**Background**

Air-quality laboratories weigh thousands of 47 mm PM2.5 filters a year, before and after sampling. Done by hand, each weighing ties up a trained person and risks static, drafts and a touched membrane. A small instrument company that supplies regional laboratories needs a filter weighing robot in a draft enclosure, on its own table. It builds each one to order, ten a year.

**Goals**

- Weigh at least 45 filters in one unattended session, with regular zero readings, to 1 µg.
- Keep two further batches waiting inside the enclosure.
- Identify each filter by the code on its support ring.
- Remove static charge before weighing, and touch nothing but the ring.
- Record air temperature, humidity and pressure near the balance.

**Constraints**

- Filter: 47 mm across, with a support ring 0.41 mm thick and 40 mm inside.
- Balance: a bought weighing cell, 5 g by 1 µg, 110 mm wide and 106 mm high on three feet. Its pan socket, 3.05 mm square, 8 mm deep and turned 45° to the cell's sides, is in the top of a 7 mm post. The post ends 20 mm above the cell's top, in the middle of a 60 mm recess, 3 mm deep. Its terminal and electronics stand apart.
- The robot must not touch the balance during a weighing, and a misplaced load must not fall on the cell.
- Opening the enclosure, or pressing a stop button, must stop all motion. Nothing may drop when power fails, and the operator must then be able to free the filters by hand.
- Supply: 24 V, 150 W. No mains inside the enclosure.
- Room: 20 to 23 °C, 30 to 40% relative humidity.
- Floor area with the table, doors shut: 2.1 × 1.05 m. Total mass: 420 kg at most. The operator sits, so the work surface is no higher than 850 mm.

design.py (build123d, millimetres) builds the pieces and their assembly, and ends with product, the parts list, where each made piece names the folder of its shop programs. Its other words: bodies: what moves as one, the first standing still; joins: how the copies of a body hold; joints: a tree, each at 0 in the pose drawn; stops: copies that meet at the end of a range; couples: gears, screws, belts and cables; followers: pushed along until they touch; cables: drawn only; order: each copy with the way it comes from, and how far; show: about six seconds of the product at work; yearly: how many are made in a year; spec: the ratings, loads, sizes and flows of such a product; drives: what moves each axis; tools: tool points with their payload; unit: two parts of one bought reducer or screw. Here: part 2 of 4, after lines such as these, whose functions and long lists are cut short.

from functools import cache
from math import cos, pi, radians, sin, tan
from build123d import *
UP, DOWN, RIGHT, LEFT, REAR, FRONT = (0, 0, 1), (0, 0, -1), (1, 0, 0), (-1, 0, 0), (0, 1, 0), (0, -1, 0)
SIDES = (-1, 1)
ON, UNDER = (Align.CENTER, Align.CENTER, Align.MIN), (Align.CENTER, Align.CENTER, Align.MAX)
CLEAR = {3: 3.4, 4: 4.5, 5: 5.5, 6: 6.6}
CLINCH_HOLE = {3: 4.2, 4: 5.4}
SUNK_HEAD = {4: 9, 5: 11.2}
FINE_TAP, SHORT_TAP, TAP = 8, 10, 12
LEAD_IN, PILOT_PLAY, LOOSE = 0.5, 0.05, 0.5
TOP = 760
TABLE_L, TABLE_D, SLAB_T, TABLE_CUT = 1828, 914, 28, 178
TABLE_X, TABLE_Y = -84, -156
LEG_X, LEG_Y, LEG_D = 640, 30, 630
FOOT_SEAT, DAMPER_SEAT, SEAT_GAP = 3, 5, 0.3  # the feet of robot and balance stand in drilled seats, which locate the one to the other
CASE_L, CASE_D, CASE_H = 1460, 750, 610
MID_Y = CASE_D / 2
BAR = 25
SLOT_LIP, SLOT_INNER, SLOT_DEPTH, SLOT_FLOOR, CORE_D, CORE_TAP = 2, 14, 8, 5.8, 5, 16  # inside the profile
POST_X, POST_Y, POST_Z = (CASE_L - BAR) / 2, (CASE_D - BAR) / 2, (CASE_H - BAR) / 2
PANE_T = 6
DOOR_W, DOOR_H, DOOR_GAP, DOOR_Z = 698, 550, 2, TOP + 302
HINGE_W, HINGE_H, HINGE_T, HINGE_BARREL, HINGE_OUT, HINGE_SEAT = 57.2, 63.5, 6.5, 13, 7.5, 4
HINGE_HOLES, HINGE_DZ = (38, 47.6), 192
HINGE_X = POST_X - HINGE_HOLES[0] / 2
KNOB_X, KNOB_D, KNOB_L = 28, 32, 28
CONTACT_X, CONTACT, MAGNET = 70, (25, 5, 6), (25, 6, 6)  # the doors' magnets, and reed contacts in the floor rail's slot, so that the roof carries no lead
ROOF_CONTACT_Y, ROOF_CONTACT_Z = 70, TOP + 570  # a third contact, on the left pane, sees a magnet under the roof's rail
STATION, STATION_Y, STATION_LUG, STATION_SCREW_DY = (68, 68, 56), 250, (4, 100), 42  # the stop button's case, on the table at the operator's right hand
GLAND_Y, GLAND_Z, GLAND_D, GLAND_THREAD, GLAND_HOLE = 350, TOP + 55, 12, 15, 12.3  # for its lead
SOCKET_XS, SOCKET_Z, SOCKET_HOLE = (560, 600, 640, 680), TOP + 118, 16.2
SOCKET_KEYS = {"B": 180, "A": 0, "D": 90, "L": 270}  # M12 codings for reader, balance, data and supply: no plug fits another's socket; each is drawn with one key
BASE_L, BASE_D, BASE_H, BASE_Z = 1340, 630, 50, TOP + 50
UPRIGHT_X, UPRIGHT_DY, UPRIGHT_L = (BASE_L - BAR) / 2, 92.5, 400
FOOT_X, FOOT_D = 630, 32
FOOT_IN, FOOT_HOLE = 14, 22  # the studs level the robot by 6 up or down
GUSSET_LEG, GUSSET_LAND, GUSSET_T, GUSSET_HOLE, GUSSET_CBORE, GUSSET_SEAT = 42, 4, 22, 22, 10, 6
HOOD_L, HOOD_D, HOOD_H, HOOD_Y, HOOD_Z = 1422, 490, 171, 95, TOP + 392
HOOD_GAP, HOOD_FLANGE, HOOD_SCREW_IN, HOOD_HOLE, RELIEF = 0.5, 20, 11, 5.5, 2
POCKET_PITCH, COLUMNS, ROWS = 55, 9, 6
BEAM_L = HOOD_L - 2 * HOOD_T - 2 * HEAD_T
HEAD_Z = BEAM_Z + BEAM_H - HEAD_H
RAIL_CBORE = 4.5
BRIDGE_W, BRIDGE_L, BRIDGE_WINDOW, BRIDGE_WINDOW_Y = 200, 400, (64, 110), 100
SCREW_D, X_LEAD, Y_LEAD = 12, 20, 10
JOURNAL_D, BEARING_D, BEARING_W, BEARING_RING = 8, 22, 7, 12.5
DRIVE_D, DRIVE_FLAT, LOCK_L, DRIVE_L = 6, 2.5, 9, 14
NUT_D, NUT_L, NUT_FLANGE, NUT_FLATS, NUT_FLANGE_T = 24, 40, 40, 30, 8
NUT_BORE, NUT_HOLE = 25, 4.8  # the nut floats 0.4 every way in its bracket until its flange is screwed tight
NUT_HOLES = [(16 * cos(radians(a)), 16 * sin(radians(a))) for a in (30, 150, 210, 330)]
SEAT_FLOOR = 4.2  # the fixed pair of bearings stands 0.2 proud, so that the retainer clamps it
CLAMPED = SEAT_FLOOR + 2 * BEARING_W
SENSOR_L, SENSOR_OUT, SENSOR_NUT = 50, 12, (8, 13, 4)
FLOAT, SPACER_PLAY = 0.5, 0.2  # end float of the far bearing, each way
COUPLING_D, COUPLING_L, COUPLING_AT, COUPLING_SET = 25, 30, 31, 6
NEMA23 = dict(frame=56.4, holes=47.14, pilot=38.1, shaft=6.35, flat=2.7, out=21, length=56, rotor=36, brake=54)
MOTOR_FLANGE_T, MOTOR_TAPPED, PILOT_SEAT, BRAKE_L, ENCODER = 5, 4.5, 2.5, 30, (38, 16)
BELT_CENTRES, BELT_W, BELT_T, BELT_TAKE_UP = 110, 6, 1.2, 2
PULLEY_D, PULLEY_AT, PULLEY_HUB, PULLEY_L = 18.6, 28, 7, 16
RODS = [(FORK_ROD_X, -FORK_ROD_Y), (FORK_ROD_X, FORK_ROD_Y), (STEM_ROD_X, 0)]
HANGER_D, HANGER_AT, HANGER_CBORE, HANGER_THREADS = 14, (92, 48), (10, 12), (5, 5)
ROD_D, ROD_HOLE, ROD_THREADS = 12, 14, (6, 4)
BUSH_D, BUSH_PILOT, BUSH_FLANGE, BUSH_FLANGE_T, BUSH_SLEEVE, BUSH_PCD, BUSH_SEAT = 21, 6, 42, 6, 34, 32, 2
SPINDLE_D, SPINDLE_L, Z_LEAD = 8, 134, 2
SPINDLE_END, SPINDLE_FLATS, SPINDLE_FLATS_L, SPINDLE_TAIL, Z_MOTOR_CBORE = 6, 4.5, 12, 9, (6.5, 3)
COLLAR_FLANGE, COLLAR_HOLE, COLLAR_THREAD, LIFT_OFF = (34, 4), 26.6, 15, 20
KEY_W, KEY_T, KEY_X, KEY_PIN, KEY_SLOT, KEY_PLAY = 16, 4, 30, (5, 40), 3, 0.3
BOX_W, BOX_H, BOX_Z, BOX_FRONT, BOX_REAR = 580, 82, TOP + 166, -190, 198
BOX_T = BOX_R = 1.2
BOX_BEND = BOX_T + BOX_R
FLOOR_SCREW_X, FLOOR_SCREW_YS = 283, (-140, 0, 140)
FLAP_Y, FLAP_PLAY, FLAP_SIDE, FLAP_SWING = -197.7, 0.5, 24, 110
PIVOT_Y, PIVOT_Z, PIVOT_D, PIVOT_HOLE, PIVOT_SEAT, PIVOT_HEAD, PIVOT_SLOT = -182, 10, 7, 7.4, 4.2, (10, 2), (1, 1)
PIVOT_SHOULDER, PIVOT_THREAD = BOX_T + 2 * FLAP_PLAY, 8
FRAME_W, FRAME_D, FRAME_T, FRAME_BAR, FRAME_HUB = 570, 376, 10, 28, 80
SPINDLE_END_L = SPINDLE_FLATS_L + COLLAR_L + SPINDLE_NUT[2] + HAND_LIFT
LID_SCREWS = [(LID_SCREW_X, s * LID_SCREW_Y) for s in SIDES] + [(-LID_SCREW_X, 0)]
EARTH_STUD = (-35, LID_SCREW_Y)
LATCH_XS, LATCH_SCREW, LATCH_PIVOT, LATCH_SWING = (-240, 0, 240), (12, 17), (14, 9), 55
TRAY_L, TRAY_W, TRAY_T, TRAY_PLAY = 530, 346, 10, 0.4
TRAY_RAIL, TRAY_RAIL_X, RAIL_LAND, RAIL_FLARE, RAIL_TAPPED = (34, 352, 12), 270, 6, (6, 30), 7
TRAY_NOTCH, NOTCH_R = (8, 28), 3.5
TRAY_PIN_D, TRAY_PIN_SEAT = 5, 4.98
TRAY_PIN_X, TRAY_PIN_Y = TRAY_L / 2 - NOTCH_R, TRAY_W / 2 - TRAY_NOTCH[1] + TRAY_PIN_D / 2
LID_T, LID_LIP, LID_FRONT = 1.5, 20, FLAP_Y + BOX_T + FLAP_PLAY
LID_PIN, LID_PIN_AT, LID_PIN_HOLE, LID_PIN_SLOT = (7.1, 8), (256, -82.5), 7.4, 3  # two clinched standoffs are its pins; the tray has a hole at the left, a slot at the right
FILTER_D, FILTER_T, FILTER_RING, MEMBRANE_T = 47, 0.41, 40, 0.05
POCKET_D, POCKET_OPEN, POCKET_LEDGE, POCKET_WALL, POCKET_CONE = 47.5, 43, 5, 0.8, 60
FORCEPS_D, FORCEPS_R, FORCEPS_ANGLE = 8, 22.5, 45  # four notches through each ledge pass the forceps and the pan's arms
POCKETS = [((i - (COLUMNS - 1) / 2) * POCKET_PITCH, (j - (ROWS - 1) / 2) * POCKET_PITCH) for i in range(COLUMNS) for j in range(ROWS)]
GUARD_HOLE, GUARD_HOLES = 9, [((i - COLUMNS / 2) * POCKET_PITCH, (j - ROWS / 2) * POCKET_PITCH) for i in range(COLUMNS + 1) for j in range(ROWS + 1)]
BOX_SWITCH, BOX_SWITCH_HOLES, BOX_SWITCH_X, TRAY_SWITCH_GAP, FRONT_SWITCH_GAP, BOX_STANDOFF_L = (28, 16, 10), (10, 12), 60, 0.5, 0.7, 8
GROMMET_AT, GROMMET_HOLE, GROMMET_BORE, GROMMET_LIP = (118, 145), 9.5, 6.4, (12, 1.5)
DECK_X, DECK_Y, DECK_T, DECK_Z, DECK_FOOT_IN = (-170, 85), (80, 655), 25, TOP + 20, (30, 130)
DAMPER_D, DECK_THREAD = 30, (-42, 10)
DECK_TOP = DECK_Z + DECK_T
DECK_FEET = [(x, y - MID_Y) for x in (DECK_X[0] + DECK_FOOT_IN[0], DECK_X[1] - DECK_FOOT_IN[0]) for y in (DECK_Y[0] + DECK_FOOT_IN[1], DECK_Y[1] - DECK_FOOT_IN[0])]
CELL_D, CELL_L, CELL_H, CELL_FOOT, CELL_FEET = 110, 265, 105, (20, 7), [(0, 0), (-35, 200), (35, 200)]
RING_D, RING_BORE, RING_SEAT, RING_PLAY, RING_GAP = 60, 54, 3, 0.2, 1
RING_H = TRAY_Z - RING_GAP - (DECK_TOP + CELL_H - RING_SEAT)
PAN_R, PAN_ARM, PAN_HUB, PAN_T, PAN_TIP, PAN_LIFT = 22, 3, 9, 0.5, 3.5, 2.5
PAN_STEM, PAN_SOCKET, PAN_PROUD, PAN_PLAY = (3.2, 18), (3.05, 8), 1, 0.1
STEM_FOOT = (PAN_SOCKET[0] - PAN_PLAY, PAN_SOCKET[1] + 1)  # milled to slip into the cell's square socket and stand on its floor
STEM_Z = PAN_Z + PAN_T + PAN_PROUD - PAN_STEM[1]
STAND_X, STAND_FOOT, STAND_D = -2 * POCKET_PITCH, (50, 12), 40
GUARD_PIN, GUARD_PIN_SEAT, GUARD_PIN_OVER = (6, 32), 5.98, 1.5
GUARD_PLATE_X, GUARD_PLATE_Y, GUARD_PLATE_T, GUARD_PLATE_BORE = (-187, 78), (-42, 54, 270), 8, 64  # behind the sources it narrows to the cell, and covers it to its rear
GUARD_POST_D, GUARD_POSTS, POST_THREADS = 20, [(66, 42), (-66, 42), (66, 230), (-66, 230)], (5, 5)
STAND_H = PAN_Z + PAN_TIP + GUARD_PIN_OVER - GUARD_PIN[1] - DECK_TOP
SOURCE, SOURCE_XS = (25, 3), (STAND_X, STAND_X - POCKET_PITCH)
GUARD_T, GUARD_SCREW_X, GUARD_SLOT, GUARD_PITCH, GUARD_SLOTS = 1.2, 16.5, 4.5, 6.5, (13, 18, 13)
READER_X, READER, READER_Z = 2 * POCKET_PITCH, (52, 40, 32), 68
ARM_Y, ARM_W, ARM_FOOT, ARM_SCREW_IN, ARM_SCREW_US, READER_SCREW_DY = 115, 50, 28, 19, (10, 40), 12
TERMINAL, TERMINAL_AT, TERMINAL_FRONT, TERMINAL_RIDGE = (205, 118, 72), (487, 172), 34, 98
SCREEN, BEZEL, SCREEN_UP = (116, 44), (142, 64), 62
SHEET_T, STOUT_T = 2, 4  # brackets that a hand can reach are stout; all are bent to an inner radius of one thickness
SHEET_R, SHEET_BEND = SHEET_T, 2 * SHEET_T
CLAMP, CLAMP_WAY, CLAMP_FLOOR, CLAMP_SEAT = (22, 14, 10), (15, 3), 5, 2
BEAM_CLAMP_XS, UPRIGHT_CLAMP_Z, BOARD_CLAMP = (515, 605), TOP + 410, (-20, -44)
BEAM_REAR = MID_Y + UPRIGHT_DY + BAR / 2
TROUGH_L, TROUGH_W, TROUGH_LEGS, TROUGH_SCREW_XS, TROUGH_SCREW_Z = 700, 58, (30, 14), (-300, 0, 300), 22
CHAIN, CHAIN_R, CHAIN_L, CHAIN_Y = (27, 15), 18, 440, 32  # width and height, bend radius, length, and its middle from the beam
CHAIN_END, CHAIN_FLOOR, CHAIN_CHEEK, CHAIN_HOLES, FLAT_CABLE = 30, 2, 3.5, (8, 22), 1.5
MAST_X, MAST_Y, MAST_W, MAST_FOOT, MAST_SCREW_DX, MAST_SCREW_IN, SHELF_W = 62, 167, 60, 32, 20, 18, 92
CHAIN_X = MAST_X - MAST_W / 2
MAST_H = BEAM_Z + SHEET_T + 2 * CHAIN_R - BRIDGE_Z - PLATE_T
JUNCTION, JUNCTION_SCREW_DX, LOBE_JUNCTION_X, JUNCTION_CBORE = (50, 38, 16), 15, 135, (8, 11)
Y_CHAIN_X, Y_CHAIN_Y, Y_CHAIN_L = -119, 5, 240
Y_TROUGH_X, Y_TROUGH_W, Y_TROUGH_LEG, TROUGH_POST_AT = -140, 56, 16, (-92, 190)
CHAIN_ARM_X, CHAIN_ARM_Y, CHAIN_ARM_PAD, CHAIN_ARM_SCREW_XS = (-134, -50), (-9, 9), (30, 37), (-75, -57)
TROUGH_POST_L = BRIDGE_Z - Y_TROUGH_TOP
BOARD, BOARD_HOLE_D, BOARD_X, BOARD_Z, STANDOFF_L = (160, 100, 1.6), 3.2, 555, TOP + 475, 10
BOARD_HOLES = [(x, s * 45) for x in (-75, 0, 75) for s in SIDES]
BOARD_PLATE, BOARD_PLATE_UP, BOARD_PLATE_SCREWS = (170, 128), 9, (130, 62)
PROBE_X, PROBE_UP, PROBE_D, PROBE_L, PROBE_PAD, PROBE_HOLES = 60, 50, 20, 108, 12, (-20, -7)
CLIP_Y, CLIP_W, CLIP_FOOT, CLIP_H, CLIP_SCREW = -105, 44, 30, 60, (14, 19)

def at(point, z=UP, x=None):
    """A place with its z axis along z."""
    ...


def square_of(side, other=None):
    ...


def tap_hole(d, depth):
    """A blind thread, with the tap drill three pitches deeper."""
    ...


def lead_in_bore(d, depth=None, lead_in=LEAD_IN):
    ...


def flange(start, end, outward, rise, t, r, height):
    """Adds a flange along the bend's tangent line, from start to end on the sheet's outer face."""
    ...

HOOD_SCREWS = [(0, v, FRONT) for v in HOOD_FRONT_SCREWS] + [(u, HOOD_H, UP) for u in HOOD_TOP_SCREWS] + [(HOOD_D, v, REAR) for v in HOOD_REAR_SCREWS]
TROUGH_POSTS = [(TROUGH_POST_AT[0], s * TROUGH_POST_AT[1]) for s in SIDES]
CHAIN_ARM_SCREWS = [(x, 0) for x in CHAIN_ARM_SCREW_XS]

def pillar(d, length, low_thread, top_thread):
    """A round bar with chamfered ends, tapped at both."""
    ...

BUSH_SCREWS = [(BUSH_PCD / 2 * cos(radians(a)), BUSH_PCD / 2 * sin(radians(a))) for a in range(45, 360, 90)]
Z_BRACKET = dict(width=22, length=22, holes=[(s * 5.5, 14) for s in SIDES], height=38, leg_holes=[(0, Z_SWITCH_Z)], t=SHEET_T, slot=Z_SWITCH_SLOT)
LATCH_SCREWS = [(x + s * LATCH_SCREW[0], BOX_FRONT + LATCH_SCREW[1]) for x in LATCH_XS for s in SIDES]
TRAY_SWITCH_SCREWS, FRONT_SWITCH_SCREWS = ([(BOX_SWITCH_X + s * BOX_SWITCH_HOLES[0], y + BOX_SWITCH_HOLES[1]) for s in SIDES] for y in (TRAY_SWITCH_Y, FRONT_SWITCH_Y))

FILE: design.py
FLAP_EDGE = BOX_W / 2 + FLAP_PLAY - BOX_R
FLAP_TOP, FLAP_LIP = BOX_H - BOX_BEND, BOX_FRONT - FLAP_Y - 0.1


def make_box_front():
    """Built lying on its face, with its lower edge on the x axis."""
    with BuildPart() as flap:
        with BuildSketch():
            Rectangle(2 * FLAP_EDGE, FLAP_TOP - BOX_T, align=(Align.CENTER, Align.MIN))
            Rectangle(2 * FLAP_EDGE - 2 * BOX_T, FLAP_TOP, align=(Align.CENTER, Align.MIN))
        extrude(amount=BOX_T)
        flange((BOX_T - FLAP_EDGE, FLAP_TOP, 0), (FLAP_EDGE - BOX_T, FLAP_TOP, 0), REAR, UP, BOX_T, BOX_R, FLAP_LIP)
        for s in SIDES:
            flange((s * FLAP_EDGE, 0, 0), (s * FLAP_EDGE, FLAP_TOP - BOX_T, 0), (s, 0, 0), UP, BOX_T, BOX_R, FLAP_SIDE)
        with Locations(at((0, PIVOT_Z, PIVOT_Y - FLAP_Y), RIGHT)):
            Hole(PIVOT_HOLE / 2, BOX_W)
    return flap.part


# Stiffens the lid, carries the rods, and lies on the collar's flange
def make_box_frame():
    window = (FRAME_W / 2 - 1.5 * FRAME_BAR, FRAME_D / 2 - 1.5 * FRAME_BAR)
    with BuildPart() as frame:
        with BuildSketch():
            RectangleRounded(FRAME_W, FRAME_D, 4)
            with GridLocations(window[0] + FRAME_BAR, window[1] + FRAME_BAR, 2, 2):
                RectangleRounded(*window, 12, mode=Mode.SUBTRACT)
            Circle(FRAME_HUB / 2)
            Circle(COLLAR_HOLE / 2, mode=Mode.SUBTRACT)
        extrude(amount=FRAME_T)
        with Locations(*RODS):
            Hole(CLEAR[6] / 2)
        with Locations((KEY_X, 0)):
            Hole(TRAY_PIN_SEAT / 2)
        with Locations(EARTH_STUD):
            Hole(CLEAR[5] / 2)
        with Locations(*LATCH_SCREWS, *LID_SCREWS, *FRONT_SWITCH_SCREWS):
            Hole(1.5)
    return frame.part


RAIL_FLANK = TRAY_L / 2 + TRAY_PLAY - TRAY_RAIL_X


def rail_rebate():
    """The plan of what is cut away over the rail's land: a straight flank that flares at both ends."""
    width, length, _ = TRAY_RAIL
    half = [(-width / 2, length / 2), (RAIL_FLANK + RAIL_FLARE[0], length / 2), (RAIL_FLANK, length / 2 - RAIL_FLARE[1])]
    with BuildSketch() as rebate:
        Polygon(*[(x, -y) for x, y in half], *half[::-1], align=None)
    return rebate.sketch


# Carries, guides and earths one end of the tray, so it is plated and not anodised; its ends are ramps; the rear hole takes the stop pin
def make_tray_rail():
    width, length, height = TRAY_RAIL
    rebate = Pos(0, 0, RAIL_LAND) * rail_rebate()
    with BuildPart() as rail:
        with BuildSketch(Plane.YZ):
            Trapezoid(length, height, 45, align=(Align.CENTER, Align.MIN))
        extrude(amount=width / 2, both=True)
        extrude(rebate, height, dir=UP, mode=Mode.SUBTRACT)
        with Locations(*[at((FLOOR_SCREW_X - TRAY_RAIL_X, y, 0), DOWN) for y in FLOOR_SCREW_YS]):
            tap_hole(3, RAIL_TAPPED)
        with Locations(*[(TRAY_PIN_X - TRAY_RAIL_X, s * TRAY_PIN_Y) for s in SIDES]):
            Hole(TRAY_PIN_SEAT / 2)
    return rail.part


def make_pivot_screw():
    with BuildPart() as screw:
        with BuildSketch(Plane.XZ):
            head_r, head_t = PIVOT_HEAD[0] / 2, PIVOT_HEAD[1]
            Polygon((0, -PIVOT_THREAD), (2 - LEAD_IN, -PIVOT_THREAD), (2, LEAD_IN - PIVOT_THREAD), (2, 0), (PIVOT_D / 2, 0), (PIVOT_D / 2, PIVOT_SHOULDER),
                    (head_r, PIVOT_SHOULDER), (head_r, PIVOT_SHOULDER + head_t), (0, PIVOT_SHOULDER + head_t), align=None)
        revolve(axis=Axis.Z)
        with Locations((0, 0, PIVOT_SHOULDER + head_t)):
            Box(PIVOT_HEAD[0], PIVOT_SLOT[0], 2 * PIVOT_SLOT[1], mode=Mode.SUBTRACT)
    return screw.part


CONE_H = TRAY_T - POCKET_LEDGE - POCKET_WALL
LID_PINS = [(s * LID_PIN_AT[0], LID_PIN_AT[1]) for s in SIDES]


def pocket_void():
    """One pocket, from the tray's underside: opening, ledge, centring cone and notches."""
    with BuildPart() as void:
        Cylinder(POCKET_OPEN / 2, TRAY_T, align=ON)
        with Locations((0, 0, POCKET_LEDGE)):
            Cylinder(POCKET_D / 2, POCKET_WALL, align=ON)
        with Locations((0, 0, TRAY_T)):
            Cone(POCKET_D / 2, POCKET_D / 2 + CONE_H * tan(radians(POCKET_CONE / 2)), CONE_H, align=UNDER)
        with PolarLocations(FORCEPS_R, 4, FORCEPS_ANGLE):
            Cylinder(FORCEPS_D / 2, TRAY_T, align=ON)
    return void.part


@cache
def make_tray():
    pocket = pocket_void()
    with BuildPart() as tray:
        with BuildSketch() as outline:
            Rectangle(TRAY_L, TRAY_W)
            with Locations(*[(s * TRAY_L / 2, TRAY_W / 2) for s in SIDES]):
                Rectangle(2 * TRAY_NOTCH[0], 2 * TRAY_NOTCH[1], mode=Mode.SUBTRACT)
            fillet(outline.vertices().filter_by(lambda v: v.Y < 0 or abs(v.X) < TRAY_L / 2 - 1), NOTCH_R)
            with Locations(LID_PINS[0]):
                Circle(LID_PIN_HOLE / 2, mode=Mode.SUBTRACT)
            with Locations(LID_PINS[1]):
                SlotCenterToCenter(LID_PIN_SLOT, LID_PIN_HOLE, mode=Mode.SUBTRACT)
            with Locations(*GUARD_HOLES):
                Circle(GUARD_HOLE / 2, mode=Mode.SUBTRACT)
        extrude(amount=TRAY_T)
        with Locations(*POCKETS):
            add(pocket, mode=Mode.SUBTRACT)
    return tray.part


def tray_lid_face():
    """From the outer face of the lip, at y = 0, to the tray's rear edge."""
    with BuildSketch() as face:
        with Locations((0, 2 * LID_T)):
            Rectangle(TRAY_L, TRAY_W / 2 - LID_FRONT - 2 * LID_T, align=(Align.CENTER, Align.MIN))
        fillet(face.vertices().group_by(Axis.Y)[-1], 4)
        with Locations(*[(x, y - LID_FRONT) for x, y in LID_PINS]):
            Circle(LID_PIN[0] / 2, mode=Mode.SUBTRACT)
    return face.sketch


def make_tray_lid():
    with BuildPart() as lid:
        extrude(tray_lid_face(), LID_T, dir=UP)
        flange((-TRAY_L / 2, 2 * LID_T, 0), (TRAY_L / 2, 2 * LID_T, 0), FRONT, UP, LID_T, LID_T, LID_LIP)
    return lid.part


# ---------------------------------------------------------------- balance

ARM_X = READER_X - READER[0] / 2
ARM_SCREWS = [(ARM_X - ARM_SCREW_IN, ARM_Y - u) for u in ARM_SCREW_US]
GUARD_SCREWS = [(s * GUARD_SCREW_X, 0) for s in SIDES]
SOURCE_SCREWS = [(x + i, j) for x in SOURCE_XS for i, j in GUARD_SCREWS]
GUARD_PINS, GUARD_LEGS = square_of(POCKET_PITCH), [(STAND_X, 0), *GUARD_POSTS]
CELL_SEAT = 1


def make_balance_plate():
    with BuildPart() as plate:
        with BuildSketch():
            with Locations((DECK_X[0], DECK_Y[0] - MID_Y)):
                RectangleRounded(DECK_X[1] - DECK_X[0], DECK_Y[1] - DECK_Y[0], 3, align=Align.MIN)
        extrude(amount=DECK_T)
        with Locations((0, 0, DECK_T)):
            with Locations(*CELL_FEET):
                Hole((CELL_FOOT[0] + LOOSE) / 2, CELL_SEAT)
            with Locations(*GUARD_LEGS):
                Hole(CLEAR[5] / 2)
            with Locations(*ARM_SCREWS, *CLIP_SCREWS):
                tap_hole(4, SHORT_TAP)
        with Locations(*[at((x, y, 0), DOWN) for x, y in DECK_FEET]):
            tap_hole(6, CORE_TAP)
        with Locations(at((DECK_THREAD[0], DECK_Y[0] - MID_Y, DECK_THREAD[1]), FRONT)):
            tap_hole(4, SHORT_TAP)
    return plate.part


PAN_BEND = PAN_R - 2 * PAN_T


def pan_face(reach=PAN_BEND):
    with BuildSketch() as face:
        Circle(PAN_HUB / 2)
        Rectangle(2 * reach, PAN_ARM)
        Rectangle(PAN_ARM, 2 * reach)
        Rectangle(PAN_STEM[0] + PAN_PLAY, PAN_STEM[0] + PAN_PLAY, mode=Mode.SUBTRACT)
    return face.sketch


# Four arms, turned up at their tips, soft-soldered on the stem
def make_pan():
    with BuildPart() as pan:
        extrude(pan_face(), PAN_T, dir=UP)
        for way in map(Vector, (RIGHT, REAR, LEFT, FRONT)):
            across = way.cross(Vector(UP)) * PAN_ARM / 2
            flange(way * PAN_BEND - across, way * PAN_BEND + across, way, UP, PAN_T, PAN_T, PAN_TIP)
    return pan.part


# Square, so that the cell's socket keeps the arms in line with the pockets' notches
def make_pan_stem():
    with BuildPart() as stem:
        Box(STEM_FOOT[0], STEM_FOOT[0], STEM_FOOT[1], align=ON)
        chamfer(stem.edges().group_by(Axis.Z)[0], LEAD_IN)
        with Locations((0, 0, STEM_FOOT[1])):
            Box(PAN_STEM[0], PAN_STEM[0], PAN_STEM[1] - STEM_FOOT[1], align=ON)
    return stem.part


# The weighing chamber's wall, from the cell up to the tray
def make_shield_ring():
    with BuildPart() as ring:
        Cylinder((RING_D - RING_PLAY) / 2, RING_H, align=ON)
        chamfer(ring.edges().filter_by(GeomType.CIRCLE), LEAD_IN)
        Hole(RING_BORE / 2)
    return ring.part


def make_source_stand():
    foot_r, foot_h = STAND_FOOT[0] / 2, STAND_FOOT[1]
    with BuildPart() as stand:
        with BuildSketch(Plane.XZ):
            Polygon((0, 0), (foot_r, 0), (foot_r, foot_h - 1), (foot_r - 1, foot_h), (STAND_D / 2, foot_h), (STAND_D / 2, STAND_H - LEAD_IN), (STAND_D / 2 - LEAD_IN, STAND_H), (0, STAND_H), align=None)
        revolve(axis=Axis.Z)
        with Locations(at((0, 0, 0), DOWN), at((0, 0, STAND_H))):
            tap_hole(5, TAP)
    return stand.part


def make_guard_post():
    return pillar(GUARD_POST_D, STAND_H, *POST_THREADS)


GUARD_PLATE_SCREWS = [(STAND_X, 0, GUARD_PLATE_T - SOURCE[1]), *[(x, y, GUARD_PLATE_T) for x, y in GUARD_POSTS]]


# Lies on stand and posts, round the shield ring and over the cell to its rear, and carries the guard pins and both sources; the cell's front 13 stays bare
def make_guard_plate():
    (left, right), (front, step, back) = GUARD_PLATE_X, GUARD_PLATE_Y
    with BuildPart() as plate:
        with BuildSketch() as outline:
            Polygon((left, front), (right, front), (right, back), (-right, back), (-right, step), (left, step), align=None)
            fillet(outline.vertices(), 10)
        extrude(amount=GUARD_PLATE_T)
        Hole(GUARD_PLATE_BORE / 2)
        with Locations(*GUARD_PINS):
            Hole(GUARD_PIN_SEAT / 2)
        with Locations(*[(x, 0, GUARD_PLATE_T) for x in SOURCE_XS]):
            Hole((SOURCE[0] + LOOSE) / 2, SOURCE[1])
        with Locations(*SOURCE_SCREWS):
            Hole(1.5)
        with Locations(*GUARD_PLATE_SCREWS):
            CounterSinkHole(CLEAR[5] / 2, SUNK_HEAD[5] / 2, counter_sink_angle=90)
    return plate.part


# Shuts the source in its seat; the slots pass the rays and no finger
def make_source_guard():
    with BuildPart() as guard:
        with BuildSketch():
            Circle(STAND_D / 2)
            for k, length in enumerate(GUARD_SLOTS, -1):
                with Locations((0, k * GUARD_PITCH)):
                    SlotCenterToCenter(length, GUARD_SLOT, mode=Mode.SUBTRACT)
            with Locations(*GUARD_SCREWS):
                Circle(CLEAR[3] / 2, mode=Mode.SUBTRACT)
        extrude(amount=GUARD_T)
    return guard.part


def reader_arm_face():
    reach, top = ARM_Y + READER[1] / 2, READER_Z + READER[2]
    with BuildSketch() as face:
        Polygon((0, 2 * STOUT_T), (ARM_W, 2 * STOUT_T), (ARM_W, READER_Z), (reach, READER_Z), (reach, top), (0, top), align=None)
        fillet(face.vertices().filter_by(lambda v: v.Y > READER_Z - 1), 4)
        with Locations(*[(ARM_Y + s * READER_SCREW_DY, READER_Z + READER[2] / 2) for s in SIDES]):
            Circle(CLEAR[4] / 2, mode=Mode.SUBTRACT)
    return face.sketch


# Holds the code reader two pockets right of the pan
def make_reader_arm():
    with BuildPart() as arm:
        extrude(reader_arm_face(), STOUT_T, dir=UP)
        flange((0, 2 * STOUT_T, 0), (ARM_W, 2 * STOUT_T, 0), FRONT, UP, STOUT_T, STOUT_T, ARM_FOOT)
        with Locations(*[at((u, 0, ARM_SCREW_IN), FRONT) for u in ARM_SCREW_US]):
            Hole(CLEAR[4] / 2, 2 * STOUT_T)
    return arm.part


# ---------------------------------------------------------------- wiring brackets

def angle_face(width, length, holes, t, **leg):
    with BuildSketch() as face:
        with Locations((0, 2 * t)):
            Rectangle(width, length - 2 * t, align=(Align.CENTER, Align.MIN))
        fillet(face.vertices().group_by(Axis.Y)[-1], 3)
        with Locations(*holes):
            Circle(CLEAR[4] / 2, mode=Mode.SUBTRACT)
    return face.sketch


def leg_opening(slot=None):
    """A hole for M4, or an upright slot: travel and width."""
    with BuildSketch() as opening:
        if slot:
            SlotCenterToCenter(*slot, rotation=90)
        else:
            Circle(CLEAR[4] / 2)
    return opening.sketch


def angle_bracket(width, length, holes, height, leg_holes, t, slot=None):
    openings = [Plane.XZ * Pos(x, z) * leg_opening(slot) for x, z in leg_holes]
    with BuildPart() as bracket:
        extrude(angle_face(width, length, holes, t), t, dir=UP)
        flange((-width / 2, 2 * t, 0), (width / 2, 2 * t, 0), FRONT, UP, t, t, height)
        for opening in openings:
            extrude(opening, t, dir=REAR, mode=Mode.SUBTRACT)
    return bracket.part


CLIP_X = PROBE_X + sum(PROBE_HOLES) / 2
MAST = dict(width=MAST_W, length=MAST_FOOT, holes=[(s * MAST_SCREW_DX, MAST_SCREW_IN) for s in SIDES], t=SHEET_T)
SHELF_Y, SHELF_BEND, JUNCTION_X = BEAM_REAR + CHAIN_Y - MID_Y - MAST_Y, SHEET_T - SHEET_BEND, SHELF_W - MAST_W / 2 - JUNCTION[0] / 2
SHELF_NUTS, JUNCTION_SCREWS = [(x - MAST_W / 2, SHELF_Y) for x in CHAIN_HOLES], [(JUNCTION_X + s * JUNCTION_SCREW_DX, SHELF_Y) for s in SIDES]
TROUGH_NUTS = [(CHAIN_X + x, CHAIN_Y) for x in CHAIN_HOLES]
CLIP = dict(width=CLIP_W, length=CLIP_FOOT, holes=[(s * CLIP_SCREW[0], CLIP_SCREW[1]) for s in SIDES],
            height=CLIP_H, leg_holes=[(PROBE_X + x - CLIP_X, PROBE_UP) for x in PROBE_HOLES], t=STOUT_T)
CLIP_SCREWS = [(CLIP_X + x, CLIP_Y + y) for x, y in CLIP["holes"]]


def mast_shelf():
    """Reaches over the trough, and carries the chain's moving end and the junction block."""
    front, back = SHELF_Y - JUNCTION[1] / 2, SHELF_Y + JUNCTION[1] / 2
    with BuildSketch() as shelf:
        with Locations((-MAST_W / 2, front)):
            Rectangle(MAST_W, SHELF_BEND - front, align=Align.MIN)
            Rectangle(SHELF_W, back - front, align=Align.MIN)
        fillet(shelf.vertices().filter_by(lambda v: v.Y < back + 1), 2)
        for holes, d in ((SHELF_NUTS, CLINCH_HOLE[3]), (JUNCTION_SCREWS, CLEAR[4])):
            with Locations(*holes):
                Circle(d / 2, mode=Mode.SUBTRACT)
    return shelf.sketch


def make_cable_mast():
    shelf, half = Pos(0, 0, MAST_H) * mast_shelf(), MAST_W / 2
    with BuildPart() as mast:
        extrude(angle_face(**MAST), SHEET_T, dir=UP)
        flange((-half, SHEET_BEND, 0), (half, SHEET_BEND, 0), FRONT, UP, SHEET_T, SHEET_R, MAST_H / 2)
        flange((-half, SHELF_BEND, MAST_H), (half, SHELF_BEND, MAST_H), REAR, DOWN, SHEET_T, SHEET_R, MAST_H / 2)
        extrude(shelf, SHEET_T, dir=DOWN)
    return mast.part


def make_probe_bracket():
    return angle_bracket(**CLIP)


def make_z_switch_bracket():
    return angle_bracket(**Z_BRACKET)


Y_CHAIN_NUTS = [(Y_CHAIN_X, Y_CHAIN_Y + y) for y in CHAIN_HOLES]


def y_trough_face():
    """Lies along x, with the outer face of its leg at y = 0."""
    with BuildSketch() as face:
        with Locations((0, SHEET_BEND)):
            Rectangle(BRIDGE_L, Y_TROUGH_W - SHEET_BEND, align=(Align.CENTER, Align.MIN))
        fillet(face.vertices().group_by(Axis.Y)[-1], 3)
        for holes, d in ((Y_CHAIN_NUTS, CLINCH_HOLE[3]), (TROUGH_POSTS, CLEAR[5])):
            with Locations(*[(-y, x - Y_TROUGH_X) for x, y in holes]):
                Circle(d / 2, mode=Mode.SUBTRACT)
    return face.sketch


def make_y_trough():
    with BuildPart() as trough:
        extrude(y_trough_face(), SHEET_T, dir=UP)
        flange((-BRIDGE_L / 2, SHEET_BEND, 0), (BRIDGE_L / 2, SHEET_BEND, 0), FRONT, UP, SHEET_T, SHEET_R, Y_TROUGH_LEG)
    return trough.part


def make_trough_post():
    return pillar(HANGER_D, TROUGH_POST_L, *POST_THREADS)


def make_chain_arm():
    (left, right), (front, back) = CHAIN_ARM_X, CHAIN_ARM_Y
    with BuildPart() as arm:
        with BuildSketch() as outline:
            with Locations((left, front)):
                Rectangle(right - left, back - front, align=Align.MIN)
                Rectangle(CHAIN_ARM_PAD[0], CHAIN_ARM_PAD[1] - front, align=Align.MIN)
            fillet(outline.vertices(), 3)
            for holes, d in ((Y_CHAIN_NUTS, CLINCH_HOLE[3]), (CHAIN_ARM_SCREWS, CLEAR[4])):
                with Locations(*holes):
                    Circle(d / 2, mode=Mode.SUBTRACT)
        extrude(amount=SHEET_T)
    return arm.part


def make_cable_trough():
    with BuildPart() as trough:
        with Locations((0, SHEET_BEND)):
            Box(TROUGH_L, TROUGH_W - 2 * SHEET_BEND, SHEET_T, align=(Align.CENTER, Align.MIN, Align.MIN))
        for y, way, height in zip((SHEET_BEND, TROUGH_W - SHEET_BEND), (FRONT, REAR), TROUGH_LEGS):
            flange((-TROUGH_L / 2, y, 0), (TROUGH_L / 2, y, 0), way, UP, SHEET_T, SHEET_R, height)
        with Locations(*[at((x, 0, TROUGH_SCREW_Z), FRONT) for x in TROUGH_SCREW_XS]):
            Hole(CLEAR[4] / 2, SHEET_BEND)
        with Locations(*TROUGH_NUTS):
            Hole(CLINCH_HOLE[3] / 2)
    return trough.part

def make_board_plate():
    with BuildPart() as plate:
        with BuildSketch():
            with Locations((0, BOARD_PLATE_UP)):
                RectangleRounded(*BOARD_PLATE, 3)
            with Locations(*BOARD_HOLES):
                Circle(CLINCH_HOLE[3] / 2, mode=Mode.SUBTRACT)
            with Locations(BOARD_CLAMP):
                Circle(CLINCH_HOLE[4] / 2, mode=Mode.SUBTRACT)
            with Locations(*[(s * BOARD_PLATE_SCREWS[0] / 2, BOARD_PLATE_SCREWS[1]) for s in SIDES]):
                Circle(CLEAR[4] / 2, mode=Mode.SUBTRACT)
        extrude(amount=SHEET_T)
    return plate.part


def make_motion_board():
    with BuildPart() as board:
        with BuildSketch():
            Rectangle(*BOARD[:2])
            with Locations(*BOARD_HOLES):
                Circle(BOARD_HOLE_D / 2, mode=Mode.SUBTRACT)
        extrude(amount=BOARD[2])
    return board.part


# ---------------------------------------------------------------- standard parts

def turned(*points, key=None):
    """A body of revolution from its half section; key is a hexagon socket: across flats, top, depth."""
    with BuildPart() as body:
        with BuildSketch(Plane.XZ):
            Polygon(*points, align=None)
        revolve(axis=Axis.Z)
        if key:
            with BuildSketch(Plane.XY.offset(key[1])):
                RegularPolygon(key[0] / 2, 6, major_radius=False)
            extrude(amount=-key[2], mode=Mode.SUBTRACT)
    return body.part


def shank(d, length):
    return (0, -length), (0.39 * d, -length), (d / 2, 0.11 * d - length)


@cache
def cap_screw(d, length):
    head, key = {3: (5.5, 2.5), 4: (7, 3), 5: (8.5, 4), 6: (10, 5)}[d]
    return turned(*shank(d, length), (d / 2, 0), (head / 2, 0), (head / 2, 0.9 * d), (0.45 * head, d), (0, d), key=(key, d, 0.55 * d))


@cache
def button_screw(d, length):
    head, high, key = {3: (5.7, 1.65, 2), 4: (7.6, 2.2, 2.5), 5: (9.5, 2.75, 3), 6: (10.5, 3.3, 4)}[d]
    return turned(*shank(d, length), (d / 2, 0), (head / 2, 0), (head / 2, 0.15 * high), (0.44 * head, 0.45 * high), (0.24 * head, high), (0, high), key=(key, high, 0.6 * high))


@cache
def sunk_screw(d, length):
    return turned(*shank(d, length), (d / 2, -0.62 * d), (1.12 * d, 0), (0, 0), key=({4: 2.5, 5: 3}[d], 0, 0.4 * d))


@cache
def set_screw(d, length):
    return turned(*shank(d, length), (d / 2, 0), (0, 0), key=(d / 2, 0, d / 2))


@cache
def ring(outer, bore, height):
    return turned((bore / 2, 0), (outer / 2, 0), (outer / 2, height), (bore / 2, height))


@cache
def hex_nut(d, flats, height):
    with BuildPart() as nut:
        with BuildSketch():
            RegularPolygon(flats / 2, 6, major_radius=False)
            Circle(d / 2, mode=Mode.SUBTRACT)
        extrude(amount=height)
    return nut.part


@cache
def insert_nut(d):
    """Self-locking nut, with its nylon insert in a round crown."""
    flats, hexagon, height = {4: (7, 3.2, 5), 5: (8, 4.7, 6.2)}[d]
    with BuildPart() as nut:
        add(hex_nut(d, flats, hexagon))
        add(ring(flats - 1, d, height))
    return nut.part


def make_wing_nut():
    half = [(4, 2.3), (9.7, 6.5), (12.5, 11.5), (8.5, 13), (3.5, 6.5)]
    with BuildPart() as nut:
        Cone(5, 4, 6.5, align=ON)
        with BuildSketch(Plane.XZ):
            Polygon(*half, *[(-x, z) for x, z in half[::-1]], align=None)
        extrude(amount=1, both=True)
        Hole(2.5)
    return nut.part


@cache
def clinch_nut(d):
    body, height = {3: (6.3, 1.5), 4: (7.9, 2)}[d]
    return turned((d / 2, -0.9), (CLINCH_HOLE[d] / 2, -0.9), (CLINCH_HOLE[d] / 2, 0), (body / 2, 0), (body / 2, height), (d / 2, height))


# The head lies flush in the sheet
def make_stud():
    return turned((0, 0), (2, 0), (2, 15.5), (1.55, 16), (0, 16))


@cache
def dowel(d, length):
    return turned((0, 0), (0.4 * d, 0), (d / 2, 0.1 * d), (d / 2, length - 0.1 * d), (0.4 * d, length), (0, length))


@cache
def disc(d, height):
    return turned((0, 0), (d / 2, 0), (d / 2, height), (0, height))


@cache
def slot_nut(d):
    """Lies along x in a T-slot whose face is z = 0."""
    half = [(3.1, -0.5), (3.1, -SLOT_LIP), (6.5, -SLOT_LIP), (6.5, -3.8), (4.3, -6.2)]
    with BuildPart() as nut:
        with BuildSketch(Plane.YZ):
            Polygon(*[(-y, z) for y, z in half], *half[::-1], align=None)
        extrude(amount=6, both=True)
        Hole(d / 2)
    return nut.part


# ---------------------------------------------------------------- bought units

def make_table_top():
    with BuildPart() as top:
        with BuildSketch() as outline:
            Rectangle(TABLE_L, TABLE_D, align=(Align.CENTER, Align.MIN))
            chamfer(outline.vertices().group_by(Axis.Y)[0], TABLE_CUT)
        extrude(amount=-SLAB_T)
        chamfer(top.edges().group_by(Axis.Z)[-1], 1)
        for feet, d, depth in ((square_of(2 * FOOT_X, BASE_D - BAR), FOOT_D, FOOT_SEAT), (DECK_FEET, DAMPER_D, DAMPER_SEAT)):
            with Locations(*[(x - TABLE_X, MID_Y + y - TABLE_Y) for x, y in feet]):
                lead_in_bore(d + SEAT_GAP, depth)
    return top.part


def make_table_leg():
    with BuildPart() as slab:
        Box(SLAB_T, LEG_D, TOP - SLAB_T, align=(Align.CENTER, Align.MIN, Align.MIN))
        chamfer(slab.edges().filter_by(Axis.Z), 1)
    return slab.part


def hinge_leaf(side):
    """A leaf on the plane y = 0: side 1 is the post's, with the pin and the friction screw, side -1 the door's."""
    middle = 30
    with BuildPart() as leaf:
        with BuildSketch(Plane.XZ):
            with Locations((side * (HINGE_W / 2 + HINGE_OUT) / 2, 0)):
                RectangleRounded(HINGE_W / 2 - HINGE_OUT, HINGE_H, 2)
        extrude(amount=HINGE_T)
        for z, height in [(0, middle - 0.2)] if side > 0 else [(s * (HINGE_H + middle) / 4, (HINGE_H - middle) / 2) for s in SIDES]:
            with Locations((0, -HINGE_OUT, z)):
                Cylinder(HINGE_BARREL / 2, height)
                with Locations((side * 6, 3, 0)):
                    Box(12, 7, height)
        if side > 0:
            with Locations((10, -HINGE_OUT, 0)):
                Box(20, 11, middle - 0.2)
            with Locations((0, -HINGE_OUT, 0)):
                Cylinder(2.5, HINGE_H)
            with Locations(at((12, -13, 0), FRONT)):
                Cylinder(4, 2, align=ON)
            with BuildSketch(Plane((12, -15, 0), z_dir=FRONT)):
                RegularPolygon(2, 6, major_radius=False)
            extrude(amount=-2, mode=Mode.SUBTRACT)
        else:
            with Locations((0, -HINGE_OUT, 0)):
                Cylinder(2.55, HINGE_H, mode=Mode.SUBTRACT)
        with Locations(*[at((side * HINGE_HOLES[0] / 2, -HINGE_T, s * HINGE_HOLES[1] / 2), FRONT) for s in SIDES]):
            Hole(4.6, HINGE_T - HINGE_SEAT)
            Hole(2.65, HINGE_T)
    return leaf.part


def make_knob():
    with BuildPart() as knob:
        with BuildSketch(Plane.XZ):
            with BuildLine():
                Polyline((0, KNOB_L), (0, 0), (8, 0), (7, 13))
                ThreePointArc((7, 13), (12.5, 16), (KNOB_D / 2, 21))
                ThreePointArc((KNOB_D / 2, 21), (9, 26.5), (0, KNOB_L))
            make_face()
        revolve(axis=Axis.Z)
        Hole(3, 14)
    return knob.part


def make_stop_button():
    return turned((0, -12), (11, -12), (11, 0), (15, 0), (15, 10), (10, 10), (10, 18), (20, 18), (20, 26), (14, 31), (0, 32))


def make_stop_contacts():
    """The button's case, with two lugs on the plane x = 0 for the rail's slot."""
    with BuildPart() as case:
        Box(*STATION, align=(Align.MIN, Align.CENTER, Align.MIN))
        fillet(case.edges().filter_by(Axis.Z).group_by(Axis.X)[-1], 6)
        Box(*STATION_LUG, BAR, align=(Align.MIN, Align.CENTER, Align.MIN))
        with Locations(*[at((0, s * STATION_SCREW_DY, BAR / 2), LEFT) for s in SIDES]):
            Hole(CLEAR[5] / 2, STATION_LUG[0])
        with Locations((STATION[0] / 2, 0, STATION[2])):
            Hole(11, 14)
    return case.part


def make_gland():
    with BuildPart() as gland:
        add(turned((2.5, -GLAND_THREAD), (GLAND_D / 2, -GLAND_THREAD), (GLAND_D / 2, 5.5), (8, 5.5), (8, 17), (6, 22), (2.5, 22)))
        add(hex_nut(GLAND_D, 15, 3.5))
    return gland.part


def socket(coding):
    with BuildPart() as body:
        add(turned((0, -PANE_T - 12), (8, -PANE_T - 12), (8, 0), (10.5, 0), (10.5, 3), (6, 3), (6, 14), (4.5, 14), (4.5, 5), (0, 5)))
        with Locations((0, 0, 5)):
            with PolarLocations(4.2, 1, SOCKET_KEYS[coding]):
                Box(1.5, 1.5, 9, align=ON)
    return body.part


def make_foot():
    top = BASE_Z - TOP + FOOT_IN
    return turned((0, -FOOT_SEAT), (FOOT_D / 2, -FOOT_SEAT), (FOOT_D / 2, 3), (6, 8), (5, 15), (3, 15), (3, top), (0, top))


def rubber_stud(d, length, thread):
    return turned((0, -2 * thread), (thread / 2, -2 * thread), (thread / 2, 0), (d / 2, 0), (d / 2, length - 1), (d / 2 - 1, length), (0, length))


def rail_section(size, play=0):
    with BuildSketch() as section:
        Rectangle(size["w"] + 2 * play, size["h"] + play, align=(Align.CENTER, Align.MIN))
        with Locations(*[(s * size["w"] / 2, size["h"] - 2.5) for s in SIDES]):
            Circle(1.2 - play, mode=Mode.SUBTRACT)
    return section.sketch


def profile_rail(size, tapped=None):
    """Counterbored for M3 screws, or tapped for screws from its back."""
    with BuildPart() as rail:
        extrude(Plane.YZ * rail_section(size), size["length"] / 2, both=True)
        with Locations((0, 0, size["h"])):
            with GridLocations(size["pitch"], 1, round(size["length"] / size["pitch"] + 0.1), 1):
                if tapped:
                    Hole(tapped / 2)
                else:
                    CounterBoreHole(1.75, 3, RAIL_CBORE)
    return rail.part


def rail_block(size):
    with BuildPart() as block:
        with Locations((0, 0, size["top"])):
            Box(size["block_l"], size["block_w"], size["top"] * 0.75, align=UNDER)
            with Locations(*square_of(size["holes"])):
                Hole(1.5, size["tapped"])
        extrude(Plane.YZ * rail_section(size, 0.03), size["block_l"], both=True, mode=Mode.SUBTRACT)
    return block.part


def ball_screw(half):
    """Drive end toward +z; the bearing blocks' inner faces lie at -half and half."""
    shoulder, end = half + SEAT_FLOOR, half + CLAMPED + LOCK_L
    tail = -shoulder - FLOAT
    with BuildPart() as screw:
        add(turned((0, tail - 9), (JOURNAL_D / 2 - LEAD_IN, tail - 9), (JOURNAL_D / 2, tail - 8.5), (JOURNAL_D / 2, tail), (SCREW_D / 2, tail), (SCREW_D / 2, shoulder),
                   (JOURNAL_D / 2, shoulder), (JOURNAL_D / 2, end), (DRIVE_D / 2, end), (DRIVE_D / 2, end + DRIVE_L), (0, end + DRIVE_L)))
        with Locations((0, DRIVE_FLAT, end + 1)):
            Box(DRIVE_D, DRIVE_D, DRIVE_L, align=(Align.CENTER, Align.MIN, Align.MIN), mode=Mode.SUBTRACT)
    return screw.part


def make_ball_nut():
    with BuildPart() as nut:
        Cylinder(NUT_FLANGE / 2, NUT_FLANGE_T, align=ON)
        Box(NUT_FLANGE, NUT_FLATS, NUT_FLANGE_T, align=ON, mode=Mode.INTERSECT)
        Cylinder(NUT_D / 2, NUT_L - NUT_FLANGE_T, align=UNDER)
        Hole(SCREW_D / 2 + 0.05)
        with Locations(*NUT_HOLES):
            Hole(NUT_HOLE / 2)
    return nut.part


def make_lock_nut():
    with BuildPart() as nut:
        add(turned((4, 0), (5.75, 0), (5.75, 3), (8, 3), (8, 8), (4, 8)))
        Box(14, 16, 16, mode=Mode.INTERSECT)
    return nut.part


def make_home_switch():
    return turned((0, 0), (4, 0), (4, SENSOR_L - 5), (3, SENSOR_L - 5), (3, SENSOR_L), (0, SENSOR_L))


def make_coupling():
    with BuildPart() as coupling:
        Cylinder(COUPLING_D / 2, COUPLING_L, align=ON)
        Hole(DRIVE_D / 2 + 0.01, COUPLING_L / 2)
        with Locations((0, 0, COUPLING_L)):
            Hole(NEMA23["shaft"] / 2 + 0.01, COUPLING_L / 2)
        with Locations(*[at((0, COUPLING_D / 2, z), REAR) for z in (COUPLING_SET, COUPLING_L - COUPLING_SET)]):
            Hole(2, COUPLING_D / 2)
        for z in (11.5, 14.7, 17.9):
            with Locations((0, 0, z)):
                add(ring(COUPLING_D, COUPLING_D - 6, 0.6), mode=Mode.SUBTRACT)
    return coupling.part


def pulley(bore):
    r, teeth = PULLEY_D / 2, PULLEY_HUB + 1
    with BuildPart() as wheel:
        add(turned((bore / 2 + 0.01, 0), (8, 0), (8, PULLEY_HUB), (r + 2, PULLEY_HUB), (r + 2, teeth), (r, teeth), (r, PULLEY_L - 1), (r + 2, PULLEY_L - 1), (r + 2, PULLEY_L), (bore / 2 + 0.01, PULLEY_L)))
        with Locations(at((0, 8, PULLEY_HUB / 2), REAR)):
            Hole(1.5, 8)
    return wheel.part


def make_belt():
    with BuildPart() as belt:
        with BuildSketch():
            with Locations((-BELT_CENTRES / 2, 0)):
                SlotCenterToCenter(BELT_CENTRES, PULLEY_D + 2 * BELT_T)
                SlotCenterToCenter(BELT_CENTRES, PULLEY_D, mode=Mode.SUBTRACT)
        extrude(amount=BELT_W)
    return belt.part


def stepper(size, encoder=True):
    """Mounting face on z = 0, shaft toward +z; with the encoder goes a brake that springs shut without current."""
    length = size["length"]
    with BuildPart() as motor:
        with BuildSketch() as outline:
            Rectangle(size["frame"], size["frame"])
            chamfer(outline.vertices(), 3 if size is NEMA23 else 4)
        extrude(amount=-length)
        Cylinder(size["pilot"] / 2, 1.6, align=ON)
        with Locations(*square_of(size["holes"])):
            if size is NEMA23:
                Hole(2.5, MOTOR_FLANGE_T)
                with Locations((0, 0, -MOTOR_FLANGE_T)):
                    Box(11, 11, length, align=UNDER, mode=Mode.SUBTRACT)
            else:
                Hole(1.5, MOTOR_TAPPED)
        if encoder:
            with Locations((0, 0, -length)):
                Cylinder(size["brake"] / 2, BRAKE_L, align=UNDER)
            with Locations((0, 0, -length - BRAKE_L)):
                Cylinder(ENCODER[0] / 2, ENCODER[1], align=UNDER)
            with Locations((0, 0, -length / 2)):
                Cylinder(size["rotor"] / 2 + 0.2, length - 19.8, mode=Mode.SUBTRACT)
            Hole(size["shaft"] / 2 + 0.03, length + BRAKE_L + 12)
        else:
            Hole(SPINDLE_D / 2 + 0.03)
    return motor.part


def stepper_rotor(size):
    r, core, length = size["shaft"] / 2, size["rotor"] / 2, size["length"]
    with BuildPart() as rotor:
        add(turned((0, -length - BRAKE_L - 10), (r, -length - BRAKE_L - 10), (r, 10 - length), (core, 10 - length), (core, -10), (r, -10), (r, size["out"]), (0, size["out"])))
        with Locations((0, size["flat"], 5)):
            Box(2 * r, r, size["out"], align=(Align.CENTER, Align.MIN, Align.MIN), mode=Mode.SUBTRACT)
    return rotor.part


def make_z_spindle():
    end, top = SPINDLE_END / 2, SPINDLE_L + SPINDLE_TAIL
    with BuildPart() as spindle:
        add(turned((0, 0), (end - LEAD_IN, 0), (end, LEAD_IN), (end, SPINDLE_END_L), (SPINDLE_D / 2, SPINDLE_END_L), (SPINDLE_D / 2, SPINDLE_L),
                   (end, SPINDLE_L), (end, top - LEAD_IN), (end - LEAD_IN, top), (0, top)))
        with Locations(*[(0, s * (SPINDLE_FLATS + end) / 2) for s in SIDES]):
            Box(SPINDLE_END, end, SPINDLE_FLATS_L, align=ON, mode=Mode.SUBTRACT)
    return spindle.part


def make_bushing():
    low, bore = -BUSH_FLANGE_T - BUSH_SLEEVE, ROD_D / 2 + 0.02
    with BuildPart() as bushing:
        add(turned((bore, low), (BUSH_D / 2, low), (BUSH_D / 2, -BUSH_FLANGE_T), (BUSH_FLANGE / 2, -BUSH_FLANGE_T), (BUSH_FLANGE / 2, 0), (BUSH_D / 2, 0), (BUSH_D / 2, BUSH_PILOT), (bore, BUSH_PILOT)))
        with Locations(*[at((x, y, -BUSH_FLANGE_T), DOWN) for x, y in BUSH_SCREWS]):
            Hole(3.75, BUSH_FLANGE_T - BUSH_SEAT)
            Hole(CLEAR[4] / 2)
    return bushing.part


def make_latch_base():
    y, z = LATCH_PIVOT
    with BuildPart() as base:
        with Locations((0, 17)):
            Box(30, 26, BOX_T, align=ON)
        for x in (-7.9, 6.7):
            with BuildSketch(Plane.YZ.offset(x)):
                Polygon((y - 10, 0), (y + 12, 0), (y + 4, z + 4), (y - 3, z + 4), align=None)
            extrude(amount=1.2)
        with Locations(at((0, y, z), RIGHT)):
            Cylinder(1.5, 15)
        with Locations(*[(s * LATCH_SCREW[0], LATCH_SCREW[1]) for s in SIDES]):
            Hole(CLEAR[3] / 2)
    return base.part


def make_latch_lever():
    y, z = LATCH_PIVOT
    hook = FLAP_Y - BOX_FRONT - 0.05
    with BuildPart() as lever:
        with BuildSketch(Plane.YZ):
            Polygon((hook - 1.5, 0.1), (hook + 2, 0.1), (0, 5), (y, z - 2), (y + 12, z + 5), (y + 11, z + 6.5), (y - 2, z + 4), (-2, 8), (hook - 1.5, 2), align=None)
            with Locations(LATCH_PIVOT):
                Circle(4)
                Circle(1.55, mode=Mode.SUBTRACT)
        extrude(amount=6.6, both=True)
        with Locations((0, hook - 0.75, 0.1)):
            Box(5, 1.5, 8, align=UNDER)
    return lever.part


def make_weighing_cell():
    """Stands on z = 0, with the pan's axis on z."""
    foot = CELL_FOOT[1] + CELL_SEAT
    square, depth = PAN_SOCKET
    post = STEM_Z + depth - DECK_TOP + CELL_SEAT
    with BuildPart() as cell:
        with Locations((0, 0, foot)):
            Cylinder(CELL_D / 2, CELL_H + CELL_SEAT - foot, align=ON)
        with Locations((0, 0, foot + 8)):
            add(ring(CELL_D + 1, CELL_D - 2, 1), mode=Mode.SUBTRACT)
        with Locations((0, CELL_L / 2, foot)):
            Box(CELL_D - 10, CELL_L, CELL_H + CELL_SEAT - foot, align=ON)
        with Locations(*CELL_FEET):
            Cylinder(CELL_FOOT[0] / 2, foot, align=ON)
        with Locations((0, 0, CELL_H + CELL_SEAT)):
            Hole(RING_D / 2, RING_SEAT)
        Cylinder(3.5, post, align=ON)
        with Locations(Location((0, 0, post), (0, 0, FORCEPS_ANGLE))):
            Box(square, square, depth, align=UNDER, mode=Mode.SUBTRACT)
    return cell.part


TERMINAL_FACE = Plane((0, 0, TERMINAL_FRONT), x_dir=RIGHT, z_dir=(0, TERMINAL_FRONT - TERMINAL[2], TERMINAL_RIDGE)).location * Pos(0, SCREEN_UP)


def make_terminal():
    width, depth, height = TERMINAL
    with BuildPart() as terminal:
        with BuildSketch(Plane.YZ):
            Polygon((0, 0), (depth, 0), (depth, height), (TERMINAL_RIDGE, height), (0, TERMINAL_FRONT), align=None)
        extrude(amount=width / 2, both=True)
        fillet(terminal.edges().filter_by(Axis.Z), 4)
        with Locations(TERMINAL_FACE):
            Box(*BEZEL, 4, mode=Mode.SUBTRACT)
            with Locations((0, -BEZEL[1] / 2 - 12)):
                with GridLocations(20, 1, 8, 1):
                    Box(14, 9, 2)
            with Locations((0, BEZEL[1] / 2 + 5.5)):
                with GridLocations(16, 1, 9, 1):
                    Box(10, 5, 1)
            with GridLocations(BEZEL[0] + 12, 20, 2, 2):
                Box(7, 12, 2)
    return terminal.part


def make_bezel():
    with BuildPart() as bezel:
        Box(*BEZEL, 4)
        Box(*SCREEN, 4, mode=Mode.SUBTRACT)
    return bezel.part


def plain_block(size, radius=0, holes=()):
    with BuildPart() as block:
        Box(*size, align=ON)
        if radius:
            fillet(block.edges().filter_by(Axis.Z), radius)
        for place, d, depth in holes:
            with Locations(place):
                Hole(d / 2, depth)
    return block.part


def make_reader():
    threads = [(at((-READER[0] / 2, s * READER_SCREW_DY, READER[2] / 2), LEFT), 4, 8) for s in SIDES]
    return plain_block(READER, 2, threads + [(at((0, 0, READER[2])), 16, 2)])


def make_junction():
    return plain_block(JUNCTION, 2, [(at((s * JUNCTION_SCREW_DX, 0, 0), DOWN), 4, 8) for s in SIDES])


def make_box_switch():
    """Looks toward -y from the plane y = 0."""
    with BuildPart() as switch:
        Box(*BOX_SWITCH, align=(Align.CENTER, Align.MIN, Align.MIN))
        with Locations(*[(s * BOX_SWITCH_HOLES[0], BOX_SWITCH_HOLES[1]) for s in SIDES]):
            Hole(CLEAR[3] / 2)
    return switch.part


def make_grommet():
    bore, neck, rim, lip = GROMMET_BORE / 2, GROMMET_HOLE / 2, GROMMET_LIP[0] / 2, GROMMET_LIP[1]
    return turned((bore, lip), (bore, -BOX_T - lip), (neck, -BOX_T - lip), (rim, -BOX_T), (neck, -BOX_T), (neck, 0), (rim, 0), (neck, lip))


def make_cable_clamp():
    """The cable runs along y over the sunk screw, under a lid that snaps shut on it."""
    with BuildPart() as clamp:
        Box(*CLAMP, align=ON)
        with Locations((0, 0, CLAMP_FLOOR)):
            Box(CLAMP_WAY[0], CLAMP[1], CLAMP_WAY[1], align=ON, mode=Mode.SUBTRACT)
        with Locations((0, 0, CLAMP[2])):
            CounterBoreHole(CLEAR[4] / 2, 4, CLAMP[2] - CLAMP_SEAT)
    return clamp.part


def make_chain_end():
    """The drag chain's end bracket, on z = 0; the links join it at x = 0."""
    with BuildPart() as end:
        Box(CHAIN_END, *CHAIN, align=(Align.MIN, Align.CENTER, Align.MIN))
        with Locations((0, 0, CHAIN_FLOOR)):
            Box(CHAIN_END, CHAIN[0] - 2 * CHAIN_CHEEK, CHAIN[1], align=(Align.MIN, Align.CENTER, Align.MIN), mode=Mode.SUBTRACT)
        with Locations(*[(x, 0) for x in CHAIN_HOLES]):
            Hole(CLEAR[3] / 2)
    return end.part


def make_probe():
    """Along -y from its cable end, with a ribbed guard over the sensor and a mounting pad on top."""
    with BuildPart() as probe:
        with Locations(at((0, 0, 0), FRONT)):
            Cylinder(PROBE_D / 2, PROBE_L, align=ON)
            with Locations(*[(0, 0, PROBE_L - 5 * k) for k in range(1, 7)]):
                add(ring(PROBE_D, PROBE_D - 5, 2.5), mode=Mode.SUBTRACT)
        Box(12, 28, PROBE_PAD, align=(Align.CENTER, Align.MAX, Align.MIN))
        with Locations(*[(0, y, PROBE_PAD) for y in PROBE_HOLES]):
            Hole(2, 8)
    return probe.part


def make_filter():
    """A support ring with the membrane across its top."""
    under = FILTER_T - MEMBRANE_T
    return turned((0, under), (FILTER_RING / 2, under), (FILTER_RING / 2, 0), (FILTER_D / 2, 0), (FILTER_D / 2, FILTER_T), (0, FILTER_T))


# ---------------------------------------------------------------- places

CASE = Pos(0, MID_Y, TOP + CASE_H / 2)
CORNERS = [(i, j, k) for i in SIDES for j in SIDES for k in SIDES]
CUBES = [CASE * at((i * POST_X, j * POST_Y, k * POST_Z), (0, 0, k), (i, 0, 0) if i * j * k > 0 else (0, j, 0)) for i, j, k in CORNERS]
DOORS = [Pos(0, 0, DOOR_Z) * Rot(0, 90 - 90 * s, 0) for s in SIDES]
HINGES = [door * Pos(HINGE_X, 0, s * HINGE_DZ) for door in DOORS for s in SIDES]
DOOR_HOLES, POST_HOLES = ([hinge * at((side * HINGE_HOLES[0] / 2, 0, s * HINGE_HOLES[1] / 2), FRONT, UP) for hinge in HINGES for s in SIDES] for side in SIDES)
DOOR_STOP = at((0, BAR / 2, TOP + BAR), UP, RIGHT)
CONTACTS = [at((s * CONTACT_X, BAR / 2, TOP + BAR - SLOT_DEPTH), UP, RIGHT) for s in SIDES]
MAGNETS = [at((s * CONTACT_X, PANE_T, DOOR_Z - DOOR_H / 2 + MAGNET[1] / 2 + 1), REAR, RIGHT) for s in SIDES]
PANE_FACE = PANE_T / 2 - POST_X  # the left pane's inner face
ROOF_CONTACT = at((PANE_FACE, ROOF_CONTACT_Y, ROOF_CONTACT_Z), RIGHT, REAR)
ROOF_MAGNET = at((PANE_FACE + 1.5 + MAGNET[1] / 2, ROOF_CONTACT_Y, TOP + CASE_H - BAR), DOWN, REAR)
STATION_AT = Pos(CASE_L / 2, STATION_Y, TOP)
STATION_HOLES = [STATION_AT * at((0, s * STATION_SCREW_DY, BAR / 2), RIGHT, REAR) for s in SIDES]
GLAND = at((POST_X + PANE_T / 2, GLAND_Y, GLAND_Z), RIGHT, REAR)
SOCKETS = [at((x, MID_Y + POST_Y + PANE_T / 2, SOCKET_Z), REAR, UP) for x in SOCKET_XS]
BASE_DY = (BASE_D - BAR) / 2
FEET = [at((x, MID_Y + y, BASE_Z), DOWN, RIGHT) for x, y in square_of(2 * FOOT_X, 2 * BASE_DY)]
UPRIGHTS = [(i * UPRIGHT_X, MID_Y + j * UPRIGHT_DY, j) for i in SIDES for j in SIDES]
GUSSETS = [at((x + j * GUSSET_T / 2, y - j * BAR / 2, BASE_Z + BASE_H), (-j, 0, 0), (0, -j, 0)) for x, y, j in UPRIGHTS]
GUSSET_HOLES = [g * place for g in GUSSETS for place in (at((GUSSET_HOLE, 0, GUSSET_T / 2), REAR, RIGHT), at((0, GUSSET_HOLE, GUSSET_T / 2), RIGHT, REAR))]
HEADS = [at((s * BEAM_L / 2, MID_Y, HEAD_Z), (s, 0, 0), (0, s, 0)) for s in SIDES]
HOOD_HOLES = [at((s * (HOOD_L / 2 - HOOD_SCREW_IN), HOOD_Y + u, HOOD_Z + v), way) for s in SIDES for u, v, way in HOOD_SCREWS]
FLIP = Rot(0, 180, 0)
